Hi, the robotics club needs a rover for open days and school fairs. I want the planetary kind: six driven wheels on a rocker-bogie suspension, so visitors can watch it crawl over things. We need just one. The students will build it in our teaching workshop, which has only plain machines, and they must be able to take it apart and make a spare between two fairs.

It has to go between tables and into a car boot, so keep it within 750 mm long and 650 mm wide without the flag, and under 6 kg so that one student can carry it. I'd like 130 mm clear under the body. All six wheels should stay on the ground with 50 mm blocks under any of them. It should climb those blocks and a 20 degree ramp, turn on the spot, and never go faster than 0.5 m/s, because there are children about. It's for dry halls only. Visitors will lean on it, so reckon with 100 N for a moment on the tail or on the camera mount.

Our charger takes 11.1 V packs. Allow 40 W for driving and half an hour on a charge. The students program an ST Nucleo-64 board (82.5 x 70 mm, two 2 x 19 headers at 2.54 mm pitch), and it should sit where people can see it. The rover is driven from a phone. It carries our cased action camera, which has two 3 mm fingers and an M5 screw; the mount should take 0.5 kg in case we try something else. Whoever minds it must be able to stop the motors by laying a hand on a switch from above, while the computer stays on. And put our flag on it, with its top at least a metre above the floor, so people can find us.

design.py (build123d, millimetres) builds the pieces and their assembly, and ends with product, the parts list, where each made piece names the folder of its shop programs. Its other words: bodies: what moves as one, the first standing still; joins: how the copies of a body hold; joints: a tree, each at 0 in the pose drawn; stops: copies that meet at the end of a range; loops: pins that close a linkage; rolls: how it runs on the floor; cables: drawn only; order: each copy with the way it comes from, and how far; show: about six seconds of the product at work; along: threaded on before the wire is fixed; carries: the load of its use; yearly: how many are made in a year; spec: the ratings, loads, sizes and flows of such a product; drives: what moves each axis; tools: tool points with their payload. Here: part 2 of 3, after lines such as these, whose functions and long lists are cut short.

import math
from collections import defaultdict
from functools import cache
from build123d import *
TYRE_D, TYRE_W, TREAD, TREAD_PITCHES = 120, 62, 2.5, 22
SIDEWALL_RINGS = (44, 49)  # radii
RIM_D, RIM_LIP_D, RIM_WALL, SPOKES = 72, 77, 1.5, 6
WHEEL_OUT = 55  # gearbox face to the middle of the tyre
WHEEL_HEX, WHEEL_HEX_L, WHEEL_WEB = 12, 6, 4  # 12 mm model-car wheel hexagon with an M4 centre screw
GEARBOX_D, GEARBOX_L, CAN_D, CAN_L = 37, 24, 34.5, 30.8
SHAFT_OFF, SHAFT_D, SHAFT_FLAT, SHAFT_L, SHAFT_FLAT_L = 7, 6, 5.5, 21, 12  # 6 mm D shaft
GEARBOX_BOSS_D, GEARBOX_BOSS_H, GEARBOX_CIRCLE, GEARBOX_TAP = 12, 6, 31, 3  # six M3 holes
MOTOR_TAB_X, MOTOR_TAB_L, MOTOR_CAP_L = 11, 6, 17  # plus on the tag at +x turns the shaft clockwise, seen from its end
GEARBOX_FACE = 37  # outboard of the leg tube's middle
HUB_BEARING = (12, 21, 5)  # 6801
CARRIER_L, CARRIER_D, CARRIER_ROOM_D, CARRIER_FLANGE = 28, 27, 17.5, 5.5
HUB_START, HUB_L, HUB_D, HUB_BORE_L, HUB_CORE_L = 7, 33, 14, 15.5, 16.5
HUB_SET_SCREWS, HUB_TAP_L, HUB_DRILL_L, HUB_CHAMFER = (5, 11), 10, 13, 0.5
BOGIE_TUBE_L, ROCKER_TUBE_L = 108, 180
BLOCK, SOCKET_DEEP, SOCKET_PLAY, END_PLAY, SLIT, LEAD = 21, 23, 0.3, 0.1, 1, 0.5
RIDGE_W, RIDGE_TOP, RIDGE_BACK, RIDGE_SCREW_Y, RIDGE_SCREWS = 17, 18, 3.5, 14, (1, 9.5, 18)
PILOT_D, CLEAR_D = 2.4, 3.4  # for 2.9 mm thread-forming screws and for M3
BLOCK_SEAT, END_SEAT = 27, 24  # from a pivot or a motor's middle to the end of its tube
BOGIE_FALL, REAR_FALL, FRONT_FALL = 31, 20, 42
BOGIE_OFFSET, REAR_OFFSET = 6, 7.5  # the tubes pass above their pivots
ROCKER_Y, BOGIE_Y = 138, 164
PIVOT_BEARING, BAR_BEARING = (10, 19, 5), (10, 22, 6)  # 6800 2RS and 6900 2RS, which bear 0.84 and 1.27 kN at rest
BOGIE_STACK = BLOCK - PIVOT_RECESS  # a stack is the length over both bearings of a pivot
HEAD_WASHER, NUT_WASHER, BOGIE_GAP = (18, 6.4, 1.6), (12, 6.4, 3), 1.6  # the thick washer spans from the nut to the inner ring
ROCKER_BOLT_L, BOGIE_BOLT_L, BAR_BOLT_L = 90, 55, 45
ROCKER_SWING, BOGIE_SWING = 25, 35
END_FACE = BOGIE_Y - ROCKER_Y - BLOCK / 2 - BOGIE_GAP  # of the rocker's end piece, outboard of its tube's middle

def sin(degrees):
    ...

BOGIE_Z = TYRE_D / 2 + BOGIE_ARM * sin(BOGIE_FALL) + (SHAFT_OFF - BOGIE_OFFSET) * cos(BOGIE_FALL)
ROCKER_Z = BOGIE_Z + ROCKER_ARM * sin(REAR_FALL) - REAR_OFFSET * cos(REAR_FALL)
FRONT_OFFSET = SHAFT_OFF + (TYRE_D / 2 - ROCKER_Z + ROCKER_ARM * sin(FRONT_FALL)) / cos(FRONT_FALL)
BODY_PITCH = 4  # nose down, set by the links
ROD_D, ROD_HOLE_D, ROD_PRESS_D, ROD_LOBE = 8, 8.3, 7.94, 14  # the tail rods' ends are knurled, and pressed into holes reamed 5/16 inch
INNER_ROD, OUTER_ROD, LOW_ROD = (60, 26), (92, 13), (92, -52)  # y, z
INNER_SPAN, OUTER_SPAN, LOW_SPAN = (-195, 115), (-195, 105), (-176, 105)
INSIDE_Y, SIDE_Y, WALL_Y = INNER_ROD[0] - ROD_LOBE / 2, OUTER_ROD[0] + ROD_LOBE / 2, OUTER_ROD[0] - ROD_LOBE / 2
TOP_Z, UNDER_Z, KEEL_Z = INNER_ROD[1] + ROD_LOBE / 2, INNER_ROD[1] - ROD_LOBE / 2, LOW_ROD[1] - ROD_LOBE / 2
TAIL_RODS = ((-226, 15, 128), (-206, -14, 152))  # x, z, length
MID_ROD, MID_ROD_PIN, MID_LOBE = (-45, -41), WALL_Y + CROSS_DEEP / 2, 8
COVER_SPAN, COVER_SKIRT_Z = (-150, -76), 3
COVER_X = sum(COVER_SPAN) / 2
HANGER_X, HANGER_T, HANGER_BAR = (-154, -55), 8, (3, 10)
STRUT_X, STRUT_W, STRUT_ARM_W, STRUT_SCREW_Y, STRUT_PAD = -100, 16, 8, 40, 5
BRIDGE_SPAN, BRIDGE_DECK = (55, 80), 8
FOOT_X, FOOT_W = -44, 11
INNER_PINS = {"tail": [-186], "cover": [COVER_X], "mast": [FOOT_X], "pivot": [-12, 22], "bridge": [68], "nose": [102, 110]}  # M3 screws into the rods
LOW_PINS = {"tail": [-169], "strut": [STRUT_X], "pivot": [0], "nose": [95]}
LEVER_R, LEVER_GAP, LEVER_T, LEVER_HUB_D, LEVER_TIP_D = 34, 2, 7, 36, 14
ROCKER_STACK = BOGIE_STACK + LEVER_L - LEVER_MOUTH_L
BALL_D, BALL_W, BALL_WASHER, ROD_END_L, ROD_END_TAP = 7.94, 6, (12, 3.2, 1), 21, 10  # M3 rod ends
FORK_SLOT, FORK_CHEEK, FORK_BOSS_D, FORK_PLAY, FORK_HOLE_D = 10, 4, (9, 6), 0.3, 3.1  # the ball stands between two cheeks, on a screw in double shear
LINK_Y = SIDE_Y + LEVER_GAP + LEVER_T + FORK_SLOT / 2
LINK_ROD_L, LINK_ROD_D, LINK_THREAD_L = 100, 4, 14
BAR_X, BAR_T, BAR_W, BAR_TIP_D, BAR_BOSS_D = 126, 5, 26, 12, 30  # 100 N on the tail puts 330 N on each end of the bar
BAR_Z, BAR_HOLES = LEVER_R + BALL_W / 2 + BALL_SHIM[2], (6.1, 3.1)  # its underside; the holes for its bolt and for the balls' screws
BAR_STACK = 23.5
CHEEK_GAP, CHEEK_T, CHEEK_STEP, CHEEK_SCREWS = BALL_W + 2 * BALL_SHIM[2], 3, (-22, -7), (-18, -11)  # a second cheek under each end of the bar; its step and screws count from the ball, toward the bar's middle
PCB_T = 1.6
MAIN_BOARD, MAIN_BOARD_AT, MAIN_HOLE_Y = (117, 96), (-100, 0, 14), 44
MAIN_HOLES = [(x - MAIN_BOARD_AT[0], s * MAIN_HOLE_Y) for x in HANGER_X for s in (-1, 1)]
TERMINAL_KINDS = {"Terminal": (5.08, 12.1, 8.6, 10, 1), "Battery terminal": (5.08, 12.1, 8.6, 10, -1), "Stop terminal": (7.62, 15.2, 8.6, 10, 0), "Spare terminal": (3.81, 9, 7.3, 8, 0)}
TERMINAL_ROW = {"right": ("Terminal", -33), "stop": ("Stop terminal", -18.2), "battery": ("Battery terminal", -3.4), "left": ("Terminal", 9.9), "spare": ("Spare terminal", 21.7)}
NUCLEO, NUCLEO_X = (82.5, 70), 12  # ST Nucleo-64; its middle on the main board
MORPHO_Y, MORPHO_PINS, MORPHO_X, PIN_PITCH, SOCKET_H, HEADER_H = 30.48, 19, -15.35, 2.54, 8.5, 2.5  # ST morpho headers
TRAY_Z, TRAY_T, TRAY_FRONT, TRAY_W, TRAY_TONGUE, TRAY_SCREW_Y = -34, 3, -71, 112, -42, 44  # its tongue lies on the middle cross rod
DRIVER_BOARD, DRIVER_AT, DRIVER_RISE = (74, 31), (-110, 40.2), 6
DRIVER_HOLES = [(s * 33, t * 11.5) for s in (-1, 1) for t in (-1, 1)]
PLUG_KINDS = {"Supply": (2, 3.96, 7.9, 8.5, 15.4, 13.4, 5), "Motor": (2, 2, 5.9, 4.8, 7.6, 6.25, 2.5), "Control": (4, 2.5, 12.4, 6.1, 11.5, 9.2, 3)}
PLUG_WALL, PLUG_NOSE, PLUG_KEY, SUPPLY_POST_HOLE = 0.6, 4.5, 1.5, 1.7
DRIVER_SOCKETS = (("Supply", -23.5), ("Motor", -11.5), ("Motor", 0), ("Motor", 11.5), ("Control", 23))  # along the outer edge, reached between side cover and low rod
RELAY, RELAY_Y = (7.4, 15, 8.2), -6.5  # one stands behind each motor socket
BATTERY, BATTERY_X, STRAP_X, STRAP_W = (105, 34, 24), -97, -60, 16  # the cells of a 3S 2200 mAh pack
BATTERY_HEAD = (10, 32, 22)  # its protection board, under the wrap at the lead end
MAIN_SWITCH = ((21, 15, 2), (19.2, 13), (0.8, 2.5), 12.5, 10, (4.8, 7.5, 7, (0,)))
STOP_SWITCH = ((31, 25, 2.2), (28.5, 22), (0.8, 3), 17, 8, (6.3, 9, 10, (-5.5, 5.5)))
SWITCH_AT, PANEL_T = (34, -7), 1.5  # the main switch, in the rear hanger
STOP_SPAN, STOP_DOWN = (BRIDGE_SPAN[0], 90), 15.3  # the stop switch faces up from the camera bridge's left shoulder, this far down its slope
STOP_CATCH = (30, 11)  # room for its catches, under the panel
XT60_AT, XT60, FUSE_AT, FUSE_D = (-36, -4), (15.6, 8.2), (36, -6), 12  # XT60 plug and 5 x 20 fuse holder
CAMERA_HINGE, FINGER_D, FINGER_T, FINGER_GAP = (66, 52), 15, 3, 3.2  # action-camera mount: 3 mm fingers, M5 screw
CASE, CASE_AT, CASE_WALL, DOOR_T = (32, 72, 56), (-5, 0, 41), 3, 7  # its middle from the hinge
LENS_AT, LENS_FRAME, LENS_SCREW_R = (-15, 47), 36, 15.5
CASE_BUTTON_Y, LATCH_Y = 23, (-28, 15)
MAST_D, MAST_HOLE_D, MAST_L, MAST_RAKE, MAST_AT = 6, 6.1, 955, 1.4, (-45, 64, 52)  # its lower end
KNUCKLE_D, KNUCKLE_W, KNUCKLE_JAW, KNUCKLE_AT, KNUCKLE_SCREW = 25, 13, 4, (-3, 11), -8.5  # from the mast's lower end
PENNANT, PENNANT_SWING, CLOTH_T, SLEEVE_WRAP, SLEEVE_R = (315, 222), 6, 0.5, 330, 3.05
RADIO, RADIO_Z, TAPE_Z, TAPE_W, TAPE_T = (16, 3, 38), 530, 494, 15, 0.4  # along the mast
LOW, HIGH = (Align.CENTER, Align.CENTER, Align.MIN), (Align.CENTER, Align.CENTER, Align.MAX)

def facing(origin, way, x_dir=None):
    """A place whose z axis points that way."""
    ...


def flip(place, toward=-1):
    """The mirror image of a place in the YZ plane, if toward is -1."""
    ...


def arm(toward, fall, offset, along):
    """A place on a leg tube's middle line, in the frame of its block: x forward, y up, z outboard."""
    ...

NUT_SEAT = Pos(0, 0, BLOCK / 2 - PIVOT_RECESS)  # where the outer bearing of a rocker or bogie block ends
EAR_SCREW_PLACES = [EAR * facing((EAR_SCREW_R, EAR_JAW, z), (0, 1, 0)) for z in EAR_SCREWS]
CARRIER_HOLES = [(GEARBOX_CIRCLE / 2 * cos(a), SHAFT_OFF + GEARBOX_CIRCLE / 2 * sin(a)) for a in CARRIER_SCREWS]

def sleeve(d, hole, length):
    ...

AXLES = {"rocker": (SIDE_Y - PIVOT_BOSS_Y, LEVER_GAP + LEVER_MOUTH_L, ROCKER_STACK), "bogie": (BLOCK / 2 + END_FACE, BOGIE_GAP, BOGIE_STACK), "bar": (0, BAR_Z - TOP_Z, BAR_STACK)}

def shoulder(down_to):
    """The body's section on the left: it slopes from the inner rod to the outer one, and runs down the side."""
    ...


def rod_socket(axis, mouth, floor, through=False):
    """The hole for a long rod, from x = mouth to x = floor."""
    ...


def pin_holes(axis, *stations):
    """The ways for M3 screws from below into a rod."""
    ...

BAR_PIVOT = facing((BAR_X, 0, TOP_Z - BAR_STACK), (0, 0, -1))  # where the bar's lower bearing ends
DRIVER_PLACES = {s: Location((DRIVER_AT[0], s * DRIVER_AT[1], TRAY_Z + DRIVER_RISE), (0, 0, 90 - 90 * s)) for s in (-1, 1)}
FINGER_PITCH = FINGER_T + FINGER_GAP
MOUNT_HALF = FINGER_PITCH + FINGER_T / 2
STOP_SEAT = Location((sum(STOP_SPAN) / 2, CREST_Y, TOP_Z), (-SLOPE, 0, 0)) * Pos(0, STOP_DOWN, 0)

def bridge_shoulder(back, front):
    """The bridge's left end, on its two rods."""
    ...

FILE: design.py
@cache
def make_camera_bridge():
    """Lies across the four upper rods, with the three fingers of an action-camera mount; its left shoulder is the stop switch's panel."""
    (back, front), (x, z) = BRIDGE_SPAN, CAMERA_HINGE
    deck = UNDER_Z + BRIDGE_DECK
    with BuildPart() as bridge:
        add([bridge_shoulder(*STOP_SPAN), bridge_shoulder(back, front).mirror(Plane.XZ)])
        with Locations(STOP_SEAT):  # the cut-out, and room for the switch's catches
            Box(*STOP_SWITCH[1], 2 * TOP_Z, mode=Mode.SUBTRACT)
            with Locations((0, 0, -PANEL_T)):
                Box(*STOP_CATCH, TOP_Z, align=HIGH, mode=Mode.SUBTRACT)
        with Locations(((back + front) / 2, 0, UNDER_Z)):
            Box(front - back, 2 * INSIDE_Y + 4, BRIDGE_DECK, align=LOW)
        with BuildSketch(Plane.XZ):
            Polygon((back, deck), (front, deck), (x + FINGER_D / 2, z - 10), (x + FINGER_D / 2, z), (x - FINGER_D / 2, z), (x - FINGER_D / 2, z - 10), align=None)
            with Locations(CAMERA_HINGE):
                Circle(FINGER_D / 2)
        extrude(amount=MOUNT_HALF, both=True)
        with Locations(*[(x, s * FINGER_PITCH / 2, z - FINGER_D / 2 - 2) for s in (-1, 1)]):
            Box(2 * FINGER_D, FINGER_GAP, 2 * FINGER_D, align=LOW, mode=Mode.SUBTRACT)
        with BuildSketch(Plane.XZ.offset(MOUNT_HALF)):  # keeps the M5 nut from turning
            with Locations(CAMERA_HINGE):
                Circle(FINGER_D / 2 - 1)
                RegularPolygon(4.1, 6, major_radius=False, mode=Mode.SUBTRACT)
        extrude(amount=4)
        with Locations(facing((x, 0, z), (0, 1, 0))):
            Cylinder(2.65, 2 * MOUNT_HALF, mode=Mode.SUBTRACT)
    return bridge.part


MAST = Location(MAST_AT, (0, MAST_RAKE, 0))
KNUCKLE_SCREW_PLACE = MAST * facing((KNUCKLE_SCREW, KNUCKLE_W / 2, KNUCKLE_AT[1] + 2), (0, 1, 0))


@cache
def make_mast_foot():
    """Stands on the two upper rods on the left; its round head is slit, and a screw draws it onto the mast."""
    back, front = FOOT_X - FOOT_W / 2, FOOT_X + FOOT_W / 2
    x, z = KNUCKLE_AT
    with BuildPart() as foot:
        with Locations(MAST * facing((x, 0, z), (0, 1, 0))):
            Cylinder(KNUCKLE_D / 2, KNUCKLE_W)
        fillet(foot.edges().filter_by(GeomType.CIRCLE), 3)
        extrude(Plane.YZ.offset(back) * shoulder(OUTER_ROD[1] - ROD_LOBE / 2), amount=FOOT_W)
        with Locations((FOOT_X, MAST_AT[1], TOP_Z - 3)):
            Box(FOOT_W, KNUCKLE_W - 2, MAST_AT[2] + 8 - TOP_Z, align=LOW)
        add([rod_socket(INNER_ROD, front, back, True), rod_socket(OUTER_ROD, front, back, True), *pin_holes(INNER_ROD, FOOT_X)], mode=Mode.SUBTRACT)
        with Locations(MAST):
            Cylinder(MAST_HOLE_D / 2, 2 * KNUCKLE_D, align=LOW, mode=Mode.SUBTRACT)
            with Locations((0, KNUCKLE_W / 2 - KNUCKLE_JAW, 2)):
                Box(KNUCKLE_D, SLIT, KNUCKLE_D, align=(Align.MAX, Align.MAX, Align.MIN), mode=Mode.SUBTRACT)
        with Locations(KNUCKLE_SCREW_PLACE):
            Cylinder(CLEAR_D / 2, KNUCKLE_JAW + SLIT / 2, align=HIGH, mode=Mode.SUBTRACT)
            Cylinder(PILOT_D / 2, KNUCKLE_W, align=HIGH, mode=Mode.SUBTRACT)
    return foot.part


@cache
def make_pennant():
    """A triangle of stiffened cloth; its hoist is wrapped round the mast, which stands along z, and glued."""
    fly, hoist = PENNANT
    with BuildPart() as pennant:
        with BuildSketch(Plane.XZ.offset(SLEEVE_R)):
            Polygon((0, -hoist / 2), (fly, -1), (fly, 1), (0, hoist / 2), align=None)
        extrude(amount=CLOTH_T)
        with BuildSketch(Plane.YZ):
            with Locations((-SLEEVE_R - CLOTH_T / 2, 0)):
                Rectangle(CLOTH_T, hoist)
        revolve(axis=Axis((0, 0, 0), (0, 0, -1)), revolution_arc=SLEEVE_WRAP)
    return pennant.part


def bare_board(size, holes):
    with BuildPart() as board:
        with BuildSketch():
            Rectangle(*size)
            with Locations(*holes):
                Circle(1.6, mode=Mode.SUBTRACT)
        extrude(amount=PCB_T)
    return board.part


@cache
def make_main_board():
    return bare_board(MAIN_BOARD, MAIN_HOLES)


@cache
def make_driver_board():
    """Three H-bridges and three relays for the motors of one side."""
    poles, pitch, _, _, _, pins, _ = PLUG_KINDS["Supply"]
    with BuildPart() as board:
        add(bare_board(DRIVER_BOARD, DRIVER_HOLES))
        with Locations((DRIVER_SOCKETS[0][1], DRIVER_BOARD[1] / 2 - pins, 0)):
            with GridLocations(pitch, 1, poles, 1):
                Cylinder(SUPPLY_POST_HOLE / 2, PCB_T, align=LOW, mode=Mode.SUBTRACT)
    return board.part


# ======== Bought parts ========

HEX_SEAT = HUB_START + HUB_L - WHEEL_OUT  # where the hub's end meets the rim, from the middle of the tyre


@cache
def make_tyre():
    """A hollow model-truck tyre with chevron lugs."""
    r, half, bead, lip = TYRE_D / 2, TYRE_W / 2, RIM_D / 2, RIM_LIP_D / 2
    crown = r - TREAD
    with BuildPart() as envelope:
        with BuildSketch(Plane.XZ):
            Polygon((0, 0), (r, 0), (r, half - 7.5), (r - 1.2, half - 3.2), (r - 4.5, half), (0, half), align=None)
            mirror(about=Plane.XZ)
        revolve(axis=Axis.Z)
    lugs = [[(-1, 0.6), (5, 0.6), (13, 7), (12, 10), (7, 9.5), (0, 4)], [(-3, 14), (1, 11), (5, 13), (11, 18.5), (10, 21.5), (3, 19.5)], [(-4, 21), (0, 21.5), (7, 24.5), (7, half + 2), (-3, half + 2)]]  # round the tyre, across it
    with BuildPart() as pitch:
        for side in (-1, 1):
            for lug in lugs:
                middle = sum(t for t, _ in lug) / len(lug)
                with BuildSketch(Plane.YZ.offset(r - 7).rotated((0, 0, math.degrees(middle / r) + 90 * side / TREAD_PITCHES))):
                    Polygon(*[(t - middle, side * z) for t, z in lug][::side], align=None)
                extrude(amount=10)
        add(envelope.part, mode=Mode.INTERSECT)
    with BuildPart() as tyre:
        with BuildSketch(Plane.XZ):
            with BuildLine():
                Polyline((bead, 0), (bead, half - 2.5), (lip + 0.1, half - 2.5))
                ThreePointArc((lip + 0.1, half - 2.5), (lip + 8, half), (crown - 4.5, half - 1.5))
                RadiusArc((crown - 4.5, half - 1.5), (crown, half - 8), 7)
                Line((crown, half - 8), (crown, 0))
                mirror(about=Plane.XZ)
            make_face()
        revolve(axis=Axis.Z)
        with BuildSketch(Plane.XZ):  # rings on the sidewalls
            with Locations(*[(ring, s * half) for ring in SIDEWALL_RINGS for s in (-1, 1)]):
                Rectangle(1, 2)
        revolve(axis=Axis.Z, mode=Mode.SUBTRACT)
        with PolarLocations(0, TREAD_PITCHES):
            add(pitch.part)
        add(make_tyre_foam(), mode=Mode.SUBTRACT)
    return tyre.part


@cache
def make_tyre_foam():
    """Fills the tyre."""
    with BuildPart() as foam:
        Cylinder(TYRE_D / 2 - TREAD - 2, TYRE_W - 10)
        chamfer(foam.edges().filter_by(GeomType.CIRCLE), 5)
        Cylinder(RIM_D / 2, TYRE_W, mode=Mode.SUBTRACT)
    return foam.part


@cache
def make_rim():
    r, half, inside = RIM_D / 2, TYRE_W / 2 - 2.5, RIM_D / 2 - RIM_WALL
    with BuildPart() as rim:
        Cylinder(r, 2 * half)
        with Locations((0, 0, half + 1), (0, 0, -half - 1)):
            Cylinder(RIM_LIP_D / 2, 2)
        Cylinder(inside, TYRE_W, mode=Mode.SUBTRACT)
        with BuildPart(mode=Mode.PRIVATE) as spoke:
            with BuildSketch(Plane.XZ):
                Polygon((8, 6), (inside + 0.5, half - 11), (inside + 0.5, half - 1), (22, half - 4), (8, half - 9), align=None)
            extrude(amount=3.5, both=True)
            with Locations((22, 0, half)):
                Box(20, 2.4, 2 * half, mode=Mode.SUBTRACT)
        with PolarLocations(0, SPOKES):
            add(spoke.part)
        with Locations((0, 0, HEX_SEAT - WHEEL_HEX_L)):
            Cylinder(10, half - 8 - HEX_SEAT + WHEEL_HEX_L, align=LOW)
        with BuildSketch(Plane.XY.offset(HEX_SEAT)):
            RegularPolygon(WHEEL_HEX / 2, 6, major_radius=False)
        extrude(amount=-WHEEL_HEX_L, mode=Mode.SUBTRACT)
        Cylinder(2.15, TYRE_W, mode=Mode.SUBTRACT)
        with Locations((0, 0, HEX_SEAT + WHEEL_WEB)):
            Cylinder(5.5, TYRE_W, align=LOW, mode=Mode.SUBTRACT)
    return rim.part


@cache
def make_gear_motor():
    """The shaft turns about z; the gearbox's face lies at z = 0, its middle toward +y."""
    end = -GEARBOX_L - CAN_L
    with BuildPart() as motor:
        with Locations((0, SHAFT_OFF, 0)):
            Cylinder(GEARBOX_D / 2, GEARBOX_L, align=HIGH)
            Cylinder(CAN_D / 2, -end - MOTOR_CAP_L, align=HIGH)
            with PolarLocations(GEARBOX_CIRCLE / 2, 6, 30):
                Cylinder(1.5, GEARBOX_TAP, align=HIGH, mode=Mode.SUBTRACT)
        Cylinder(GEARBOX_BOSS_D / 2, GEARBOX_BOSS_H, align=LOW)
        Cylinder(SHAFT_D / 2 + 0.03, 2 * GEARBOX_BOSS_H, mode=Mode.SUBTRACT)
    return motor.part


@cache
def make_motor_cap():
    """The motor's plastic end cover, with its rear bearing and two solder tags."""
    with BuildPart() as cap:
        with Locations((0, SHAFT_OFF, -GEARBOX_L - CAN_L)):
            Cylinder(CAN_D / 2, MOTOR_CAP_L, align=LOW)
            fillet(cap.edges().filter_by(GeomType.CIRCLE).sort_by(Axis.Z)[0], 2)
            Cylinder(5, 2.5, align=HIGH)
            with Locations((-MOTOR_TAB_X, 0, 0), (MOTOR_TAB_X, 0, 0)):
                Box(0.5, 3, MOTOR_TAB_L, align=HIGH)
    return cap.part


@cache
def make_motor_shaft():
    with BuildPart() as shaft:
        with Locations((0, 0, SHAFT_L)):
            Cylinder(SHAFT_D / 2 - 0.01, SHAFT_L + GEARBOX_BOSS_H - 0.1, align=HIGH)
        chamfer(shaft.edges().group_by(Axis.Z)[-1], 0.5)
        with Locations((0, SHAFT_D / 2 - SHAFT_FLAT, SHAFT_L)):
            Box(SHAFT_D, SHAFT_D, SHAFT_FLAT_L, align=(Align.CENTER, Align.MAX, Align.MAX), mode=Mode.SUBTRACT)
    return shaft.part


@cache
def make_inner_ring(d, outside, wide):
    return sleeve(d + 0.32 * (outside - d), d, wide)


@cache
def make_outer_ring(d, outside, wide):
    """With its balls and both seals."""
    with BuildPart() as ring:
        add(sleeve(outside, d + 0.32 * (outside - d) + 0.1, wide))
        with Locations((0, 0, 0), (0, 0, wide)):
            Cylinder((d + 0.68 * (outside - d)) / 2, 0.6, mode=Mode.SUBTRACT)
    return ring.part


@cache
def make_cap_screw(d, length):
    """ISO 4762."""
    head, key = {3: (5.5, 2.5), 4: (7, 3), 5: (8.5, 4)}[d]
    with BuildPart() as screw:
        Cylinder(head / 2, d, align=LOW)
        chamfer(screw.edges().group_by(Axis.Z)[-1], d / 10)
        Cylinder(d / 2, length, align=HIGH)
        with BuildSketch(Plane.XY.offset(d)):
            RegularPolygon(key / 2, 6, major_radius=False)
        extrude(amount=-0.55 * d, mode=Mode.SUBTRACT)
    return screw.part


@cache
def make_button_screw(d, length):
    """ISO 7380."""
    head, high, key = {3: (5.7, 1.65, 2), 6: (10.5, 3.3, 4)}[d]
    with BuildPart() as screw:
        with BuildSketch(Plane.XZ):
            Polygon((0, -length), (d / 2, -length), (d / 2, 0), (head / 2, 0), (head / 2, 0.15 * high), (0.41 * head, 0.6 * high), (0.23 * head, high), (0, high), align=None)
        revolve(axis=Axis.Z)
        with BuildSketch(Plane.XY.offset(high)):
            RegularPolygon(key / 2, 6, major_radius=False)
        extrude(amount=-0.6 * high, mode=Mode.SUBTRACT)
    return screw.part


@cache
def make_tapping_screw(length):
    """Pan head, 2.9 mm, for plastics."""
    with BuildPart() as screw:
        with BuildSketch(Plane.XZ):
            Polygon((0, -length), (0.3, -length), (1.45, 2.3 - length), (1.45, 0), (2.75, 0), (2.75, 1.4), (1.8, 2.4), (0, 2.4), align=None)
        revolve(axis=Axis.Z)
        with Locations((0, 0, 2.4)):
            Box(2.8, 0.7, 2.6, mode=Mode.SUBTRACT)
            Box(0.7, 2.8, 2.6, mode=Mode.SUBTRACT)
    return screw.part


@cache
def make_set_screw():
    """ISO 4026 M3 x 4."""
    with BuildPart() as screw:
        Cylinder(1.5, 4, align=HIGH)
        chamfer(screw.edges().group_by(Axis.Z)[0], 0.35)
        with BuildSketch():
            RegularPolygon(0.75, 6, major_radius=False)
        extrude(amount=-1.5, mode=Mode.SUBTRACT)
    return screw.part


@cache
def make_pivot_bolt(length):
    """ISO 4017 M6; it only draws the stack together, and the bearings sit on the axle round it."""
    with BuildPart() as bolt:
        with BuildSketch():
            RegularPolygon(5, 6, major_radius=False)
        extrude(amount=4)
        Cylinder(3, length, align=HIGH)
        chamfer(bolt.edges().group_by(Axis.Z)[0], 0.6)
    return bolt.part


@cache
def make_nut(d, flats, high, collar=0):
    """A hexagon nut; collar is the height of a lock nut's nylon ring."""
    with BuildPart() as nut:
        with BuildSketch():
            RegularPolygon(flats / 2, 6, major_radius=False)
        extrude(amount=high)
        if collar:
            with Locations((0, 0, high)):
                Cone(0.47 * flats, 0.4 * flats, collar, align=LOW)
        Cylinder(d / 2, high + collar, align=LOW, mode=Mode.SUBTRACT)
    return nut.part


@cache
def make_washer(d, hole, thick):
    return sleeve(d, hole, thick)


@cache
def make_link_rod():
    """A steel push rod: M3 at both ends, and a thicker shank that doesn't buckle."""
    with BuildPart() as part:
        Cylinder(1.5, LINK_ROD_L, align=HIGH)
        with Locations((0, 0, -LINK_THREAD_L)):
            Cylinder(LINK_ROD_D / 2, LINK_ROD_L - 2 * LINK_THREAD_L, align=HIGH)
    return part.part


@cache
def make_rod_end():
    """M3 female rod end: the ball's bore runs along y, the shank points to -z."""
    with BuildPart() as eye:
        with Locations(Rot(90, 0, 0)):
            Cylinder(6, 4.5)
        fillet(eye.edges().filter_by(GeomType.CIRCLE), 0.7)
        with Locations((0, 0, -ROD_END_L)):
            Cylinder(3.25, ROD_END_L - 5, align=LOW)
        with BuildSketch(Plane.XY.offset(-ROD_END_L)):
            RegularPolygon(3.5, 6, major_radius=False)
        extrude(amount=3)
        with Locations((0, 0, -ROD_END_L)):
            Cylinder(1.5, ROD_END_TAP, align=LOW, mode=Mode.SUBTRACT)
        with Locations(*[Location((0, s * 2.25, 0), (90, 0, 0)) for s in (-1, 1)]):
            Cylinder(4.6, 0.45, mode=Mode.SUBTRACT)
        Sphere(BALL_D / 2 + 0.03, mode=Mode.SUBTRACT)
    return eye.part


@cache
def make_rod_end_ball():
    with BuildPart() as ball:
        Sphere(BALL_D / 2)
        Box(BALL_D, BALL_W, BALL_D, mode=Mode.INTERSECT)
        with Locations(Rot(90, 0, 0)):
            Cylinder(1.5, BALL_W, mode=Mode.SUBTRACT)
    return ball.part


MORPHO_L, USER_BUTTON = MORPHO_PINS * PIN_PITCH, (7, 9)
NUCLEO_CHIPS = ((-8, 11, 2, 3), (-1, 2, 2, 2), (3, -15, 3, 2), (25, -12, 2, 3), (34, 10, 2, 2), (-29, 0, 1, 3))  # groups of small parts: x, y, how many each way
MORPHO_PLACES = [(MORPHO_X, s * MORPHO_Y) for s in (-1, 1)]


@cache
def make_morpho_socket():
    with BuildPart() as strip:
        Box(MORPHO_L, 2 * PIN_PITCH, SOCKET_H, align=LOW)
        with Locations((0, 0, SOCKET_H)):
            with GridLocations(PIN_PITCH, PIN_PITCH, MORPHO_PINS, 2):
                Box(0.6, 0.66, 6.5, align=HIGH, mode=Mode.SUBTRACT)
    return strip.part


@cache
def make_nucleo_board():
    """The debugger at +x hangs on three bridges."""
    with BuildPart() as board:
        with BuildSketch():
            RectangleRounded(*NUCLEO, 2)
            with Locations((16.5, -17), (16.5, 17)):
                SlotOverall(26, 1.6, rotation=90, mode=Mode.SUBTRACT)
            with Locations((-12, -24), (12, 10), (-38, 8)):
                Circle(1.6, mode=Mode.SUBTRACT)
        extrude(amount=PCB_T)
    return board.part


@cache
def make_nucleo_headers():
    """The Nucleo's black parts: morpho headers, Arduino sockets, both chips, reset button and jumpers."""
    with BuildPart() as parts:
        with Locations(*MORPHO_PLACES):
            Box(MORPHO_L, 2 * PIN_PITCH, HEADER_H, align=HIGH)
            with GridLocations(PIN_PITCH, PIN_PITCH, MORPHO_PINS, 2):
                Box(0.64, 0.64, HEADER_H + 6, align=HIGH)
        for x, y, pins in ((-28, -24.1, 8), (-3.5, -24.1, 10), (-30.5, 24.1, 6), (-10.5, 24.1, 8)):
            with Locations((x, y + math.copysign(3.3, y), PCB_T)):
                Box(pins * PIN_PITCH, PIN_PITCH, SOCKET_H, align=LOW)
        for x, y, long, wide, high in ((-19, 2, 10, 10, 1.4), (28, 0, 7, 7, 1.4), (7, -8, 4, 4, 4.5), (23, -25, 2.5, 5, 6), (37, -29, 2.5, 5, 6), (32, 20, 10, 2.5, 6), (-36, 15, 3, 7, 2.5)):
            with Locations((x, y, PCB_T)):
                Box(long, wide, high, align=LOW)
        for x, y, across, count in NUCLEO_CHIPS:
            with Locations((x, y, PCB_T)):
                with GridLocations(3, 3, across, count):
                    Box(2, 1.2, 0.8, align=LOW)
    return parts.part


@cache
def make_nucleo_metal():
    """Its mini-USB socket, crystals and user button's frame."""
    with BuildPart() as parts:
        for x, y, long, wide, high in ((38, -3, 9, 7.7, 4), (23, 11, 4.5, 11, 3.5), (-3, -6, 3, 8, 2.5), (*USER_BUTTON, 6, 6, 3)):
            with Locations((x, y, PCB_T)):
                Box(long, wide, high, align=LOW)
        add(make_nucleo_button(), mode=Mode.SUBTRACT)
    return parts.part


@cache
def make_nucleo_button():
    with BuildPart() as button:
        with Locations((*USER_BUTTON, PCB_T + 1)):
            Box(4, 4, 1, align=LOW)
            Cylinder(1.75, 4, align=LOW)
            with Locations((0, 0, 3)):
                Cylinder(2.6, 2, align=LOW)
    return button.part


TERMINAL_OUT, TERMINAL_WIRE_Z = 9, 5


@cache
def make_terminal(kind):
    """A two-pole header, its mouth at x = 0, and its screw plug, which pulls off toward -x; drawn mated as one piece."""
    pitch, wide, high, pins, key = TERMINAL_KINDS[kind]
    top = high + 5.4
    with BuildPart() as terminal:
        Box(pins + 2, wide, high, align=(Align.MIN, Align.CENTER, Align.MIN))
        with BuildSketch(Plane.XZ):
            Polygon((-TERMINAL_OUT, 0.8), (0, 0.8), (0, high), (5, high), (5, high + 1.4), (-1, high + 1.9), (-2, top), (1 - TERMINAL_OUT, top), (-TERMINAL_OUT, top - 4), align=None)
        extrude(amount=pitch, both=True)
        if key:
            with Locations((5, key * pitch / 2, high)):
                Box(pins - 4, 1.5, 1, align=(Align.MIN, Align.CENTER, Align.MIN))
        with GridLocations(1, pitch, 1, 2):
            with Locations((4 - TERMINAL_OUT, 0, top)):
                Cylinder(min(1.8, pitch / 2 - 0.4), 3, align=HIGH, mode=Mode.SUBTRACT)
            with Locations((-TERMINAL_OUT, 0, TERMINAL_WIRE_Z)):
                Box(8, min(3, pitch - 1.2), 3.4, mode=Mode.SUBTRACT)
    return terminal.part


def plug_nose(kind, tight=0):
    """What of a plug lies in its socket, with the rib that keys it."""
    _, _, wide, high, *_ = PLUG_KINDS[kind]
    with BuildPart() as nose:
        with Locations((0, 0, PLUG_WALL)):
            Box(wide - 2 * PLUG_WALL + tight, PLUG_NOSE, high - 2 * PLUG_WALL, align=(Align.CENTER, Align.MAX, Align.MIN))
            Box(PLUG_KEY, PLUG_NOSE, high - PLUG_WALL, align=(Align.CENTER, Align.MAX, Align.MIN))
    return nose.part


@cache
def make_socket(kind):
    """It stands on a driver board, its mouth at y = 0; its pins are left out."""
    _, _, wide, high, deep, *_ = PLUG_KINDS[kind]
    with BuildPart() as socket:
        Box(wide, deep, high, align=(Align.CENTER, Align.MAX, Align.MIN))
        add(plug_nose(kind), mode=Mode.SUBTRACT)
    return socket.part


@cache
def make_relay():
    """It stands on a driver board; its pins are left out."""
    with BuildPart() as relay:
        Box(*RELAY, align=LOW)
        chamfer(relay.edges().group_by(Axis.Z)[-1], 0.4)
    return relay.part


@cache
def make_plug(kind):
    """A crimp housing; its leads leave toward +y."""
    poles, pitch, wide, high, _, _, out = PLUG_KINDS[kind]
    with BuildPart() as plug:
        add(plug_nose(kind, 0.04))
        with Locations((0, 0, high / 2)):
            Box(wide - 0.1, out, high - 0.3, align=(Align.CENTER, Align.MIN, Align.CENTER))
        with Locations((0, out, high / 2)):
            with GridLocations(pitch, 1, poles, 1):
                Box(0.8 * pitch, out, 0.8 * pitch, mode=Mode.SUBTRACT)
    return plug.part


@cache
def make_switch_housing(rim, cut, panel, depth, tilt, tabs):
    """Its rim seats on the panel at z = 0."""
    tab_w, tab_l, apart, rows = tabs
    with BuildPart() as housing:
        Box(*rim, align=LOW)
        fillet(housing.edges().filter_by(Axis.Z), 1)
        chamfer(housing.faces().sort_by(Axis.Z)[-1].edges(), 0.5)
        Box(cut[0] - 0.3, cut[1] - 0.3, depth, align=HIGH)
        with BuildSketch(Plane.XZ):  # snap wedges at both ends; their slopes take every panel thickness
            end = cut[0] / 2 - 0.2
            Polygon((end, -panel[0]), (end + 0.75, -panel[1] - 0.4), (end, -depth * 0.65), align=None)
            mirror(about=Plane.YZ)
        extrude(amount=cut[1] * 0.22, both=True)
        with Locations((0, 0, -2.5 - rim[0] / 10)):  # well for the rocker
            Box(cut[0] - 2.3, cut[1] - 1.7, rim[0], align=LOW, mode=Mode.SUBTRACT)
        with Locations(Location((0, 0, rim[2] / 2), (90, 0, 0))):
            Cylinder(0.65, cut[1] - 0.8, mode=Mode.SUBTRACT)  # the rocker's pivots snap in here
        with Locations(*[(x, y, -depth) for x in (0, apart) for y in rows]):
            Box(0.8, tab_w, tab_l, align=HIGH)
        with Locations(*[Location((x, y, -depth - tab_l * 0.6), (0, 90, 0)) for x in (0, apart) for y in rows]):
            Cylinder(tab_w / 7, 2, mode=Mode.SUBTRACT)
    return housing.part


@cache
def make_switch_rocker(rim, cut, panel, depth, tilt, tabs):
    r, slope = cut[0] / 2 - 1.3, math.tan(math.radians(tilt))
    top = rim[2] / 2 + 0.3  # height of the V's bottom above the pivot
    with BuildPart() as level:
        with BuildSketch(Plane.XZ):
            Circle(r)
            Polygon((0, top), (r, top + r * slope), (r, -2), (-r, -2), (-r, top + r * slope), align=None, mode=Mode.INTERSECT)
        extrude(amount=cut[1] / 2 - 1, both=True)
        with Locations(Location((0, 0, 0), (90, 0, 0))):
            Cylinder(0.6, cut[1] - 0.9)
        with BuildSketch(Plane(Location((0.55 * r, 0, top + 0.55 * r * slope), (0, -tilt, 0)))):
            Rectangle(r * 0.4, 0.6)  # I: on
        extrude(amount=-0.2, mode=Mode.SUBTRACT)
        with BuildSketch(Plane(Location((-0.55 * r, 0, top + 0.55 * r * slope), (0, tilt, 0)))):
            Circle(r * 0.2)  # O: off
            Circle(r * 0.2 - 0.5, mode=Mode.SUBTRACT)
        extrude(amount=-0.2, mode=Mode.SUBTRACT)
    with BuildPart() as rocker:
        with Locations(Location((0, 0, rim[2] / 2), (0, -tilt, 0))):
            add(level.part)
    return rocker.part


@cache
def make_battery():
    """Its protection board balances the cells, reads a thermistor between them, and cuts off at 9 V, 15 A or 60 C; so only two leads leave it, and it is charged through them."""
    with BuildPart() as pack:
        Box(*BATTERY, align=LOW)
        with Locations((BATTERY[0] / 2, 0, BATTERY[2] / 2)):
            Box(*BATTERY_HEAD, align=(Align.MIN, Align.CENTER, Align.CENTER))
        fillet(pack.edges().filter_by(Axis.X), 2)
    return pack.part


@cache
def make_battery_strap():
    with BuildPart() as strap:
        with BuildSketch(Plane.YZ):
            RectangleRounded(BATTERY[1] + 3, BATTERY[2] + TRAY_T + 3, 2)
            Rectangle(BATTERY[1], BATTERY[2] + TRAY_T, mode=Mode.SUBTRACT)
        extrude(amount=STRAP_W / 2, both=True)
    return strap.part


XT60_PIN_Y, XT60_BACK, XT60_FRONT = 3.6, -8, 22


@cache
def make_battery_plug():
    """An XT60 pair along x. Only the rear half is glued in, and the battery's half pulls off forward; drawn mated as one piece."""
    with BuildPart() as plug:
        with Locations((XT60_BACK + 4, 0, 0)):
            Box(XT60_FRONT - XT60_BACK - 4, *XT60, align=(Align.MIN, Align.CENTER, Align.CENTER))
        with BuildSketch(Plane.YZ.offset(XT60_FRONT - 8)):  # the seam between its halves
            Rectangle(*XT60)
            Rectangle(XT60[0] - 1.5, XT60[1] - 1.5, mode=Mode.SUBTRACT)
        extrude(amount=0.8, mode=Mode.SUBTRACT)
        with Locations(*[facing((XT60_BACK, s * XT60_PIN_Y, 0), (1, 0, 0)) for s in (-1, 1)]):
            Cylinder(2, 4, align=LOW)
    return plug.part


FUSE_DEEP, FUSE_TAG_Y = 30, 3


@cache
def make_fuse_holder():
    """Panel holder for a 5 x 20 fuse; its flange seats at z = 0."""
    with BuildPart() as holder:
        Cylinder(7.3, 2.5, align=LOW)
        Cylinder(5.5, 9, align=LOW)
        Cylinder(FUSE_D / 2, 10, align=HIGH)
        Cylinder(4.8, FUSE_DEEP - 6, align=HIGH)
        with Locations(*[(0, s * FUSE_TAG_Y, -FUSE_DEEP) for s in (-1, 1)]):
            Box(3, 0.5, 6, align=LOW)
    return holder.part


@cache
def make_camera_case():
    """A clear housing with its rear door, two fingers and a skeleton side; the hinge lies at the origin."""
    (deep, wide, high), (x, _, z) = CASE, CASE_AT
    with BuildPart() as case:
        with BuildSketch(Plane.YZ.offset(x - deep / 2)):
            with Locations((0, z)):
                RectangleRounded(wide - 3, high - 3, 7)
        extrude(amount=deep)
        fillet(case.faces().sort_by(Axis.X)[0].edges(), 3)
        with BuildSketch(Plane.YZ.offset(x + deep / 2)):
            with Locations((0, z)):
                RectangleRounded(wide, high, 8)
        extrude(amount=DOOR_T)
        fillet(case.faces().sort_by(Axis.X)[-1].edges(), 2)
        with BuildSketch(Plane.YZ.offset(x - deep / 2 + 3)):  # lens barrel
            with Locations(LENS_AT):
                RectangleRounded(LENS_FRAME - 3, LENS_FRAME - 3, 6)
        extrude(amount=-8)
        with BuildSketch(Plane.XZ) as finger:
            Circle(FINGER_D / 2)
            Rectangle(FINGER_D, z - high / 2 + 3, align=(Align.CENTER, Align.MIN))
            Circle(2.65, mode=Mode.SUBTRACT)
        extrude(amount=(FINGER_PITCH + FINGER_T) / 2 + 0.1, both=True)
        Box(2 * FINGER_D, FINGER_PITCH - FINGER_T - 0.2, FINGER_D + 4, mode=Mode.SUBTRACT)
        for grow, amount, mode in ((3, -3, Mode.ADD), (0, -8, Mode.SUBTRACT)):  # openings over the camera's sockets, with raised rims
            with BuildSketch(Plane.XZ.offset(wide / 2 - 0.5)):
                with Locations((x + 1, z - 10), (x + 1, z + 9)):
                    RectangleRounded(22 + grow, 12 + grow, 5 + grow / 2)
            extrude(amount=amount, mode=mode)
        with Locations((x - 3, CASE_BUTTON_Y, z + high / 2 - 3), facing((x - deep / 2 + 1, CASE_BUTTON_Y - 4, z - 13), (-1, 0, 0))):  # shutter and mode buttons, in their collars
            Cylinder(6.5, 3, align=LOW)
            Cylinder(4.5, 5.5, align=LOW)
        with Locations(*[(x + deep / 2, y, z - high / 2) for y in (-22, -8, 8, 22)]):  # knuckles of the door's hinge
            Box(DOOR_T, 1, 4, mode=Mode.SUBTRACT)
        add(make_camera(), mode=Mode.SUBTRACT)
    return case.part


@cache
def make_camera():
    (deep, wide, high), (x, _, z) = CASE, CASE_AT
    with BuildPart() as camera:
        with Locations((x + CASE_WALL / 2, 0, z)):
            Box(deep - CASE_WALL, wide - 4 * CASE_WALL, high - 4 * CASE_WALL)
        fillet(camera.edges().filter_by(Axis.X), 3)
        with Locations(facing((x, *LENS_AT), (-1, 0, 0))):
            Cylinder(11, deep / 2 + 2, align=LOW)
    return camera.part


@cache
def make_camera_latch():
    """The case's black parts: the latch on top and the frame round the lens."""
    (deep, _, high), (x, _, z) = CASE, CASE_AT
    top, back = z + high / 2, x + deep / 2 + DOOR_T
    with BuildPart() as black:
        with BuildSketch(Plane.XZ.offset(-LATCH_Y[1])):
            Polygon((x - deep / 2 + 4, top - 1.5), (x + deep / 2 - 0.2, top - 1.5), (x + deep / 2 - 0.2, top), (back, top), (back, top - 7), (back + 2, top - 7), (back + 2, top + 2), (x + deep / 2, top + 5), (x - deep / 2 + 6, top + 3), align=None)
        extrude(amount=LATCH_Y[1] - LATCH_Y[0])
        with Locations((x + deep / 2, LATCH_Y[1], top)):  # its hook runs on along the door
            Box(DOOR_T, 12, 2, align=(Align.MIN, Align.MIN, Align.MIN))
        with Locations((x + 3, sum(LATCH_Y) / 2, top + 3)):
            Box(10, 22, 4, align=LOW, mode=Mode.SUBTRACT)
        with BuildSketch(Plane.YZ.offset(x - deep / 2 - 5)):
            with Locations(LENS_AT):
                RectangleRounded(LENS_FRAME, LENS_FRAME, 7)
                Circle(13, mode=Mode.SUBTRACT)
        extrude(amount=-3)
        with BuildSketch(Plane.YZ.offset(x - deep / 2 - 8)):  # sunk screw heads
            with Locations(LENS_AT):
                with PolarLocations(LENS_SCREW_R, 8, 22.5):
                    Circle(1.2)
        extrude(amount=0.6, mode=Mode.SUBTRACT)
        with BuildSketch(Plane.YZ.offset(x - deep / 2 - 5)):
            with Locations(LENS_AT):
                RectangleRounded(LENS_FRAME, LENS_FRAME, 7)
                RectangleRounded(LENS_FRAME - 3, LENS_FRAME - 3, 6, mode=Mode.SUBTRACT)
        extrude(amount=3)
    return black.part


@cache
def make_thumb_screw():
    """The mount's M5 screw with its long knob."""
    with BuildPart() as screw:
        Cylinder(2.5, 21, align=HIGH)
        Cylinder(5.5, 22, align=LOW)
        with BuildSketch(Plane.XY.offset(22)) as grip:
            Circle(9.5)
            with PolarLocations(12, 4):
                Circle(5, mode=Mode.SUBTRACT)
            fillet(grip.vertices(), 1.5)
        extrude(amount=12)
    return screw.part


@cache
def make_mast():
    with BuildPart() as mast:
        Cylinder(MAST_D / 2, MAST_L, align=LOW)
    return mast.part


BOOT_D = 4
BOOT_X = -(MAST_D + BOOT_D) / 2


@cache
def make_radio():
    """Bluetooth module in its sleeve, behind the mast; in the mast's frame."""
    with BuildPart() as radio:
        with Locations((-MAST_D / 2, 0, RADIO_Z)):
            Box(*RADIO, align=(Align.MAX, Align.CENTER, Align.MIN))
        fillet(radio.edges().filter_by(Axis.Z), 1)
    return radio.part


@cache
def make_radio_plug():
    with BuildPart() as plug:
        with BuildSketch(Plane.XZ):
            Polygon((-MAST_D / 2, RADIO_Z), (-MAST_D / 2 - 11, RADIO_Z), (-MAST_D / 2 - 10, RADIO_Z - 12), (-MAST_D / 2 - BOOT_D, TAPE_Z + TAPE_W + 1), (-MAST_D / 2, TAPE_Z + TAPE_W + 1), align=None)
        extrude(amount=BOOT_D / 2, both=True)
        with Locations((BOOT_X, 0, TAPE_Z - 1)):
            Cylinder(BOOT_D / 2 - 0.01, TAPE_W + 3, align=LOW)
    return plug.part


@cache
def make_mast_tape():
    """Wound round the mast and the radio's plug."""
    with BuildPart() as tape:
        with BuildSketch(Plane.XY.offset(TAPE_Z)):
            lean = (MAST_D - BOOT_D) / 2 / BOOT_X
            for more, mode in ((TAPE_T, Mode.ADD), (0, Mode.SUBTRACT)):
                r, small = MAST_D / 2 + more, BOOT_D / 2 + more
                x, y = lean, math.sqrt(1 - lean ** 2)
                with BuildLine():
                    ThreePointArc((r * x, -r * y), (r, 0), (r * x, r * y))
                    ThreePointArc((BOOT_X + small * x, small * y), (BOOT_X - small, 0), (BOOT_X + small * x, -small * y))
                    for s in (-1, 1):
                        Line((r * x, s * r * y), (BOOT_X + small * x, s * small * y))
                make_face(mode=mode)
        extrude(amount=TAPE_W)
    return tape.part


@cache
def make_spare_plug():
    """Two-pole crimp housing, 2.54 mm pitch; its leads enter at z = 0."""
    with BuildPart() as plug:
        Box(2 * PIN_PITCH, PIN_PITCH, 14, align=LOW)
        with GridLocations(PIN_PITCH, 1, 2, 1):
            Box(1.8, 1.8, 10, mode=Mode.SUBTRACT)
    return plug.part


# ======== Where every copy stands, and the order in which it goes in ========

places, bodies, joins, joints, stops, loops, drives, cables = defaultdict(list), {"body": []}, [], [], [], [], [], []
BODY = Location((0, 0, ROCKER_Z), (0, BODY_PITCH, 0))
SIDES = {"right": -1, "left": 1}
UP, DOWN, FORE, AFT = (0, 0, 1), (0, 0, -1), (1, 0, 0), (-1, 0, 0)


def point(place, *at):
    return [round(v, 3) for v in (place * Pos(*at)).position]


def way(place, along=UP):
    return [round(v, 6) for v in (place * Pos(*along)).position - place.position]


def copy(piece, place, body="body"):
    places[piece].append(place)
    name = f"{piece}-{len(places[piece])}"
    bodies.setdefault(body, []).append(name)
    return name


def put(names, place=None, along=UP, travel=0):
    """A step of the assembly: the copies come from that way of that place."""
    step = {"put": [names] if isinstance(names, str) else list(names)}
    return step | {"from": way(place, along), "travel": travel} if travel else step


def screws(piece, spots, body="body", travel=20):
    """Fasteners that go in side by side, along their own axes."""
    return put([copy(piece, spot, body) for spot in spots], spots[0], UP, travel)


def group(name, steps, place, along, travel):
    return [{"group": name, "steps": steps}, put("@" + name, place, along, travel)]


def bearing(kind, place, outer_body, inner_body, housing, along=UP):
    outer, inner = copy(f"{kind} outer ring", place, outer_body), copy(f"{kind} inner ring", place, inner_body)
    joins.append([outer, housing, "press"])
    return inner, put([outer, inner], place, along, 25)


def socket_screws(seat, toward, body):
    return screws("Clamp screw", [seat * Pos(toward * x, RIDGE_SCREW_Y, RIDGE_W / 2) for x in RIDGE_SCREWS], body)


def leg_plane(side, x, y, z):
    """x runs forward on the right and backward on the left, y up, z outboard."""
    return facing((x, SIDES[side] * y, z), (0, SIDES[side], 0), (-SIDES[side], 0, 0))


wheel_steps, wheels, motor_at = [], [], {}

def wheel_drive(name, centre, toward, body):
    """Bracket, motor, carrier, hub and wheel; the tube leaves the motor's middle toward +x or -x."""
    wheel, face = f"{name} wheel", centre * Pos(0, -SHAFT_OFF, GEARBOX_FACE)
    motor_at[name] = centre, toward
    bracket = copy("Motor bracket A" if toward > 0 else "Motor bracket B", centre, body)
    motor, cap, shaft = copy("Gear motor", face, body), copy("Motor cap", face, body), copy("Motor shaft", face, wheel)
    carrier, hub = copy("Bearing carrier", face, body), copy("Wheel hub", face * Pos(0, 0, HUB_START), wheel)
    inner, press = bearing("Wheel bearing", face * Pos(0, 0, CARRIER_L - HUB_BEARING[2]), body, wheel, carrier, DOWN)
    joins.extend([[motor, bracket, "clamp"], [inner, hub, "press"]])
    # The bearing is pressed onto the hub by its inner ring, then into the carrier by its outer ring. The hub slides onto the shaft and centres the carrier, and only then are the screws tightened.
    steps = [put(bracket), put([motor, cap, shaft], face, UP, 110),
             screws("Clamp screw", [centre * flip(spot, toward) for spot in EAR_SCREW_PLACES], body),
             *group(f"{name} hub", [put(hub), press, put(carrier, face, DOWN, 30)], face, UP, 30),
             screws("Carrier screw", [face * Pos(x, y, CARRIER_FLANGE) for x, y in CARRIER_HOLES], body, 35),
             screws("Hub set screw", [face * facing((0, SHAFT_D / 2 - SHAFT_FLAT - 4, HUB_START + z), (0, -1, 0)) for z in HUB_SET_SCREWS], wheel)]
    middle = face * Pos(0, 0, WHEEL_OUT)
    level = facing(middle.position, way(middle), UP)
    tyre = copy("Tyre", level, wheel)
    seat = middle * Pos(0, 0, HEX_SEAT + WHEEL_WEB)
    wheel_steps.extend([put([copy("Rim", middle, wheel), tyre, copy("Tyre foam", level, wheel)], face, UP, 45),
                        screws("Wheel washer", [seat], wheel, 35), screws("Wheel screw", [seat * Pos(0, 0, 0.8)], wheel, 45)])
    joints.append({"name": wheel, "type": "hinge", "on": body, "moves": wheel, "at": point(face, 0, 0, 0), "axis": [0, 1, 0]})
    drives.append({"joint": wheel, "by": [motor, shaft], "rated": 0.5, "peak": 1.3, "speed": 330})  # the 12 V motor on 11.1 V; peak: at its driver's limit of 1.5 A
    wheels.append([wheel, tyre])
    return bracket, steps


def leg(name, pivot, block, toward, fall, offset, tube, length, body, end=None):
    """A tube from a block, and the wheel drive or the end piece on its far end."""
    seat = pivot * arm(toward, fall, offset, BLOCK_SEAT)
    centre, out = seat * Pos(toward * (length + END_SEAT), 0, 0), (toward, 0, 0)
    pipe = copy(tube, seat * Pos(toward * length / 2, 0, 0), body)
    steps = [put(pipe, seat, out, 30), socket_screws(seat, toward, body)]
    if end:
        holder = copy(end, centre, body)
        steps.append(put(holder, seat, out, 30))
    else:
        holder, inside = wheel_drive(name, centre, -toward, body)
        steps += group(f"{name} drive", inside, seat, out, 30)
    joins.extend([[pipe, block, "clamp"], [pipe, holder, "clamp"]])
    return holder, centre, steps + [socket_screws(centre * Pos(-toward * END_SEAT, 0, 0), -toward, body)]


def pivot_bearings(seat, stack, tube, block, body, axle_body, name="Pivot bearing", kind=PIVOT_BEARING):
    """A flat punch that bears on both rings presses each bearing down to its ledge; the spacer lies in its guide between them."""
    wide = kind[2]
    _, first = bearing(name, seat * Pos(0, 0, -stack), body, axle_body, block, DOWN)
    between = copy(tube, seat * Pos(0, 0, wide - stack), axle_body)
    _, second = bearing(name, seat * Pos(0, 0, -wide), body, axle_body, block)
    return [put(block), first, put(between, seat, UP, stack), second]


def pivot_axle(name, face, holder, body, length):
    """An axle is pressed into its print from outboard; its washer and bolt come from inboard."""
    spigot = AXLES[name][0]
    pin, back = copy(f"{name.title()} axle", face, body), face * facing((0, 0, -spigot), DOWN)
    joins.append([pin, holder, "press"])
    return [put(pin, face, UP, spigot + 5), screws("Head washer", [back], body, 5), screws(f"{name.title()} bolt", [back * Pos(0, 0, HEAD_WASHER[2])], body, length + 2)]


def pivot_nut(seat, body):
    return [screws("Pivot washer", [seat], body), screws("Pivot nut", [seat * Pos(0, 0, NUT_WASHER[2])], body)]


rocker_at, bogie_at, end_at = {}, {}, {}


def suspension(side):
    """A rocker with its bogie, hung on the body."""
    fore, rocker, bogie = -SIDES[side], f"{side} rocker", f"{side} bogie"
    top = rocker_at[side] = leg_plane(side, 0, ROCKER_Y, ROCKER_Z)
    block = copy(f"Rocker block {side}", top, rocker)
    steps = pivot_bearings(top * NUT_SEAT, ROCKER_STACK, "Rocker spacer", block, rocker, "body")
    end, end_at[side], more = leg(side, top, block, -fore, REAR_FALL, REAR_OFFSET, "Rocker tube", ROCKER_TUBE_L, rocker, f"Rocker end {side}")
    steps += more
    low = bogie_at[side] = leg_plane(side, end_at[side].position.X, BOGIE_Y, BOGIE_Z)
    joints.append({"name": rocker, "type": "hinge", "on": "body", "moves": rocker, "at": point(top, 0, 0, 0), "axis": [0, 1, 0], "range": [-ROCKER_SWING, ROCKER_SWING], "holds_by": "load", "lifted": True})
    joints.append({"name": bogie, "type": "hinge", "on": rocker, "moves": bogie, "at": point(low, 0, 0, 0), "axis": [0, 1, 0], "range": [-BOGIE_SWING, BOGIE_SWING], "holds_by": "load", "lifted": True})
    steps += leg(f"{side} front", top, block, fore, FRONT_FALL, FRONT_OFFSET, "Rocker tube", ROCKER_TUBE_L, rocker)[2]

    knee_block = copy("Bogie block", low, bogie)
    inside = pivot_bearings(low * NUT_SEAT, BOGIE_STACK, "Pivot spacer", knee_block, bogie, rocker)
    for name, toward in (("middle", fore), ("rear", -fore)):
        inside += leg(f"{side} {name}", low, knee_block, toward, BOGIE_FALL, BOGIE_OFFSET, "Bogie tube", BOGIE_TUBE_L, bogie)[2]
    steps += [*pivot_axle("bogie", end_at[side] * Pos(0, 0, END_FACE), end, rocker, BOGIE_BOLT_L), *group(bogie, inside, low, UP, 60), *pivot_nut(low * NUT_SEAT, rocker)]
    for sign in (-1, 1):
        stops.append({"joint": rocker, "at": sign * ROCKER_SWING, "between": [block, f"Pivot block {side}-1"]})
        stops.append({"joint": bogie, "at": sign * BOGIE_SWING, "between": [knee_block, end]})
    return [*pivot_axle("rocker", leg_plane(side, 0, SIDE_Y, ROCKER_Z), f"Pivot block {side}-1", "body", ROCKER_BOLT_L), *group(rocker, steps, top, UP, 90), *pivot_nut(top * NUT_SEAT, "body")]


def corner_pair(piece, rods, pressed):
    """A left and a right piece on their cross rods."""
    left, right = copy(f"{piece} left", BODY), copy(f"{piece} right", BODY)
    bars = [copy(name, BODY * Location((x, 0, z), (0, 0, 90)) * Rot(90, 0, 0)) for name, x, z in rods]
    if pressed:
        joins.extend([bar, corner, "press"] for bar in bars for corner in (left, right))
    return [put(left), put(bars, BODY, (0, -1, 0), 20), put(right, BODY, (0, -1, 0), 20)]


def rod_screws(*stations, sides=(-1, 1)):
    spots = [(x, s * y, z - ROD_LOBE / 2) for k in stations for pins, (y, z) in ((INNER_PINS, INNER_ROD), (LOW_PINS, LOW_ROD)) for x in pins.get(k, ()) for s in sides]
    return screws("Rod screw", [BODY * facing(spot, DOWN) for spot in spots], travel=14)


def thread_on(x):
    """How far a piece at x slides along the rods."""
    return INNER_SPAN[1] - x + 20


SWITCH_SEAT = facing((HANGER_X[0] - HANGER_T / 2, *SWITCH_AT), AFT, (0, -1, 0))
PLUG, FUSE = BODY * Pos(HANGER_X[1], *XT60_AT), BODY * facing((HANGER_X[1] + HANGER_T / 2, *FUSE_AT), FORE, UP)
MAIN = BODY * Pos(*MAIN_BOARD_AT)
NUCLEO_PLACE = MAIN * Pos(NUCLEO_X, 0, PCB_T + SOCKET_H + HEADER_H)
BATTERY_PLACE = BODY * Pos(BATTERY_X, 0, TRAY_Z)


def switch(name, piece, size, seat, panel):
    """A rocker switch snaps into its panel. It stands switched on, so that its O end is the raised one."""
    rim, _, _, _, tilt, _ = size
    place, pivot = BODY * seat, Pos(0, 0, rim[2] / 2)
    housing, rocker = copy(f"{piece} housing", place), copy(f"{piece} rocker", place * pivot * Rot(0, 2 * tilt, 0) * pivot.inverse(), name)
    joins.append([housing, panel, "snap"])
    joints.append({"name": name, "type": "hinge", "on": "body", "moves": name, "at": point(place * pivot, 0, 0, 0), "axis": way(place, (0, 1, 0)), "range": [-2 * tilt, 0], "holds_by": [rocker, housing]})
    return put([housing, rocker], place, UP, 30)


def socket_place(side, x):
    """A socket's mouth on a driver board's outer edge, in the body's frame."""
    return DRIVER_PLACES[SIDES[side]] * Pos(x, DRIVER_BOARD[1] / 2, PCB_T)


plug_steps = []


def driver(side):
    """A driver board with its sockets; the plugs go in from the side, once the legs hang on the body."""
    board, sockets, plugs = copy("Driver board", BODY * DRIVER_PLACES[SIDES[side]]), [], []
    for kind, x in DRIVER_SOCKETS:
        sockets.append(copy(f"{kind} socket", BODY * socket_place(side, x)))
        plugs.append(copy(f"{kind} plug", BODY * socket_place(side, x)))
        joins.extend([[sockets[-1], board, "solder"], [plugs[-1], sockets[-1], "press"]])
    plug_steps.append({"put": plugs, "path": [way(BODY, (0, SIDES[side] * 55, 0)), way(BODY, (0, 0, 100))]})
    relays = [copy("Relay", BODY * DRIVER_PLACES[SIDES[side]] * Pos(x, RELAY_Y, PCB_T)) for kind, x in DRIVER_SOCKETS if kind == "Motor"]
    joins.extend([relay, board, "solder"] for relay in relays)
    return group(f"{side} driver", [put(board), put(sockets + relays, BODY, UP, 10)], BODY, UP, 20)


def frame():
    steps = corner_pair("Tail corner", [(name, x, z) for name, (x, z, _) in zip(("Tail rod upper", "Tail rod lower"), TAIL_RODS)], pressed=True)
    long_rods = [copy(name, BODY * Pos(0, s * y, z)) for name, (y, z) in (("Inner rod", INNER_ROD), ("Outer rod", OUTER_ROD), ("Low rod", LOW_ROD)) for s in (-1, 1)]
    steps += [put(long_rods, BODY, FORE, 40), rod_screws("tail")]

    rear = copy("Switch hanger", BODY * Pos(HANGER_X[0], 0, 0))
    tray = [put(copy("Tray", BODY)), *driver("right"), *driver("left"),
            screws("Board screw", [BODY * place * Pos(*hole, PCB_T) for place in DRIVER_PLACES.values() for hole in DRIVER_HOLES]),
            put(rear, BODY, UP, 30), screws("Frame screw", [BODY * facing((HANGER_X[0], s * TRAY_SCREW_Y, TRAY_Z - TRAY_T), DOWN) for s in (-1, 1)])]
    tray.append(switch("main switch", "Switch", MAIN_SWITCH, SWITCH_SEAT, rear))
    steps += group("tray", tray, BODY, FORE, thread_on(HANGER_X[0]))
    steps += [put([copy("Side cover", BODY * Location((COVER_X, 0, 0), (0, 0, turn))) for turn in (180, 0)], BODY, FORE, thread_on(COVER_SPAN[0])), rod_screws("cover")]
    steps += [put([copy("Tray strut", BODY * Location((STRUT_X, 0, 0), (0, 0, turn))) for turn in (0, 180)], BODY, FORE, thread_on(STRUT_X)), rod_screws("strut"),
              screws("Frame screw", [BODY * facing((STRUT_X, s * STRUT_SCREW_Y, TRAY_Z - TRAY_T - STRUT_PAD), DOWN) for s in (-1, 1)])]

    front, plug = copy("Plug hanger", BODY * Pos(HANGER_X[1], 0, 0)), copy("Battery plug", PLUG)
    joins.append([plug, front, "glue"])
    hung = [put(front), put(plug, BODY, FORE, 20), put(copy("Fuse holder", FUSE), BODY, FORE, 35), screws("Fuse holder nut", [FUSE * facing((0, 0, -3), DOWN)], travel=32)]
    steps += group("front hanger", hung, BODY, FORE, thread_on(HANGER_X[1]) + 10)
    steps += [put(copy("Mast foot", BODY), BODY, FORE, thread_on(FOOT_X)), rod_screws("mast", sides=(1,))]
    tie = screws("Rod screw", [BODY * facing((MID_ROD[0] - MID_LOBE, s * MID_ROD_PIN, MID_ROD[1]), AFT) for s in (-1, 1)], travel=14)
    steps += group("pivot blocks", corner_pair("Pivot block", [("Cross rod", *MID_ROD)], pressed=False) + [tie], BODY, FORE, thread_on(MID_ROD[0]))
    bridge = copy("Camera bridge", BODY)
    steps += [put(bridge, BODY, FORE, thread_on(BRIDGE_SPAN[0])), rod_screws("pivot", "bridge"), switch("stop switch", "Stop switch", STOP_SWITCH, STOP_SEAT, bridge)]

    steps += group("nose", pivot_bearings(BODY * BAR_PIVOT, BAR_STACK, "Bar spacer", copy("Nose", BODY), "body", "bar", "Bar bearing", BAR_BEARING), BODY, FORE, 45)
    return steps + [rod_screws("nose")]


def electrics():
    board = copy("Main board", MAIN)
    terminals = [copy(kind, MAIN * Pos(-MAIN_BOARD[0] / 2, y, PCB_T)) for kind, y in TERMINAL_ROW.values()]
    sockets = [copy("Morpho socket", MAIN * Pos(NUCLEO_X + x, y, PCB_T)) for x, y in MORPHO_PLACES]
    nucleo = [copy(f"Nucleo {part}", NUCLEO_PLACE) for part in ("board", "headers", "metal", "button")]
    battery, strap = copy("Battery", BATTERY_PLACE), copy("Battery strap", BODY * Pos(STRAP_X, 0, TRAY_Z + (BATTERY[2] - TRAY_T) / 2))
    joins.extend([[part, board, "solder"] for part in terminals + sockets] + [[nucleo[1], socket, "press"] for socket in sockets] + [[part, nucleo[0], "solder"] for part in nucleo[1:3]] + [[strap, battery, "tie"], [strap, "Tray-1", "tie"]])
    return [*group("main board", [put(board), put(terminals + sockets, BODY, UP, 10)], BODY, UP, 40),
            screws("Board screw", [MAIN * Pos(*hole, PCB_T) for hole in MAIN_HOLES], travel=30), put(nucleo, BODY, UP, 25),
            {"put": [battery], "path": [way(BODY, (113, 0, 0)), way(BODY, (0, 0, -60))]}, {"put": [strap], "in_place": "tied"}]


def differential():
    top = BODY * Pos(BAR_X, 0, BAR_Z + BAR_T)
    links = [put(copy("Bar axle", BODY * facing((BAR_X, 0, BAR_Z), DOWN), "bar"), BODY, UP, 35)]
    bar = [put(copy("Differential bar", BODY * Pos(BAR_X, 0, BAR_Z), "bar"), BODY, UP, 20), screws("Bar bolt", [top], "bar", BAR_BOLT_L + 2), *pivot_nut(BODY * BAR_PIVOT, "bar")]
    swing = round(math.degrees(math.asin(LEVER_R * sin(ROCKER_SWING) / LINK_Y)), 1)
    joints.append({"name": "differential", "type": "hinge", "on": "body", "moves": "bar", "at": point(top, 0, 0, 0), "axis": way(BODY), "range": [-swing, swing], "holds_by": "load", "lifted": True})
    for side, s in SIDES.items():
        link, rocker = f"{side} link", f"{side} rocker"
        rear, front = BODY * facing((0, s * LINK_Y, LEVER_R), AFT, UP), BODY * facing((BAR_X, s * LINK_Y, LEVER_R), FORE, (0, 1, 0))
        inside = [put(copy("Link rod", rear * Pos(0, 0, (LINK_ROD_L - BAR_X) / 2), link))]
        for end, holder in ((rear, rocker), (front, "bar")):
            inside += [put(copy("Jam nut", end * facing((0, 0, -ROD_END_L), DOWN), link), end, UP, 14), put([copy("Rod end", end, link), copy("Rod end ball", end, holder)], end, UP, 12)]
        outer, inner = BODY * facing((0, s * (LINK_Y + FORK_SLOT / 2 + FORK_CHEEK), LEVER_R), (0, s, 0)), BODY * facing((0, s * (SIDE_Y + LEVER_GAP), LEVER_R), (0, -s, 0))
        links += [*group(link, inside, BODY, UP, 25),
                  screws("Ball washer", [outer], rocker, 8), screws("Lever ball screw", [outer * Pos(0, 0, BALL_WASHER[2])], rocker, 32),
                  screws("Ball washer", [inner], rocker, 8), screws("Ball nut", [inner * Pos(0, 0, BALL_WASHER[2])], rocker, 8),
                  screws("Ball shim", [BODY * Pos(BAR_X, s * LINK_Y, LEVER_R + BALL_W / 2)], "bar", 8)]
        # The cheek slides in from the front with the lower shim on it
        cheek = BODY * Location((BAR_X, s * LINK_Y, BAR_Z), (0, 0, 90 - 90 * s))
        held = [put(copy("Bar cheek", cheek, "bar")), put(copy("Ball shim", BODY * Pos(BAR_X, s * LINK_Y, BAR_Z - CHEEK_GAP), "bar"), BODY, UP, 12)]
        bar += [*group(f"{side} cheek", held, BODY, FORE, 25),
                screws("Bar ball screw", [top * Pos(0, s * LINK_Y, 0)], "bar", 22),
                screws("Ball nut", [cheek * facing((0, 0, -CHEEK_GAP - CHEEK_T), DOWN)], "bar", 10),
                screws("Rod screw", [cheek * Pos(0, y, BAR_T) for y in CHEEK_SCREWS], "bar", 14)]
        # The ball turns with the lever about its screw ("lean"); across it, the eye has 7 degrees before it meets the fork.
        joints.append({"name": link, "type": "ball", "on": rocker, "moves": link, "at": point(rear, 0, 0, 0), "axis": way(BODY, FORE), "range": {"tilt": [-7, 7], "lean": [-30, 30], "turn": [-7, 7]}})
        loops.append({"type": "ball", "between": [link, "bar"], "at": point(front, 0, 0, 0)})
    return links + bar


CAMERA, MAST_PLACE = BODY * Pos(CAMERA_HINGE[0], 0, CAMERA_HINGE[1]), BODY * MAST
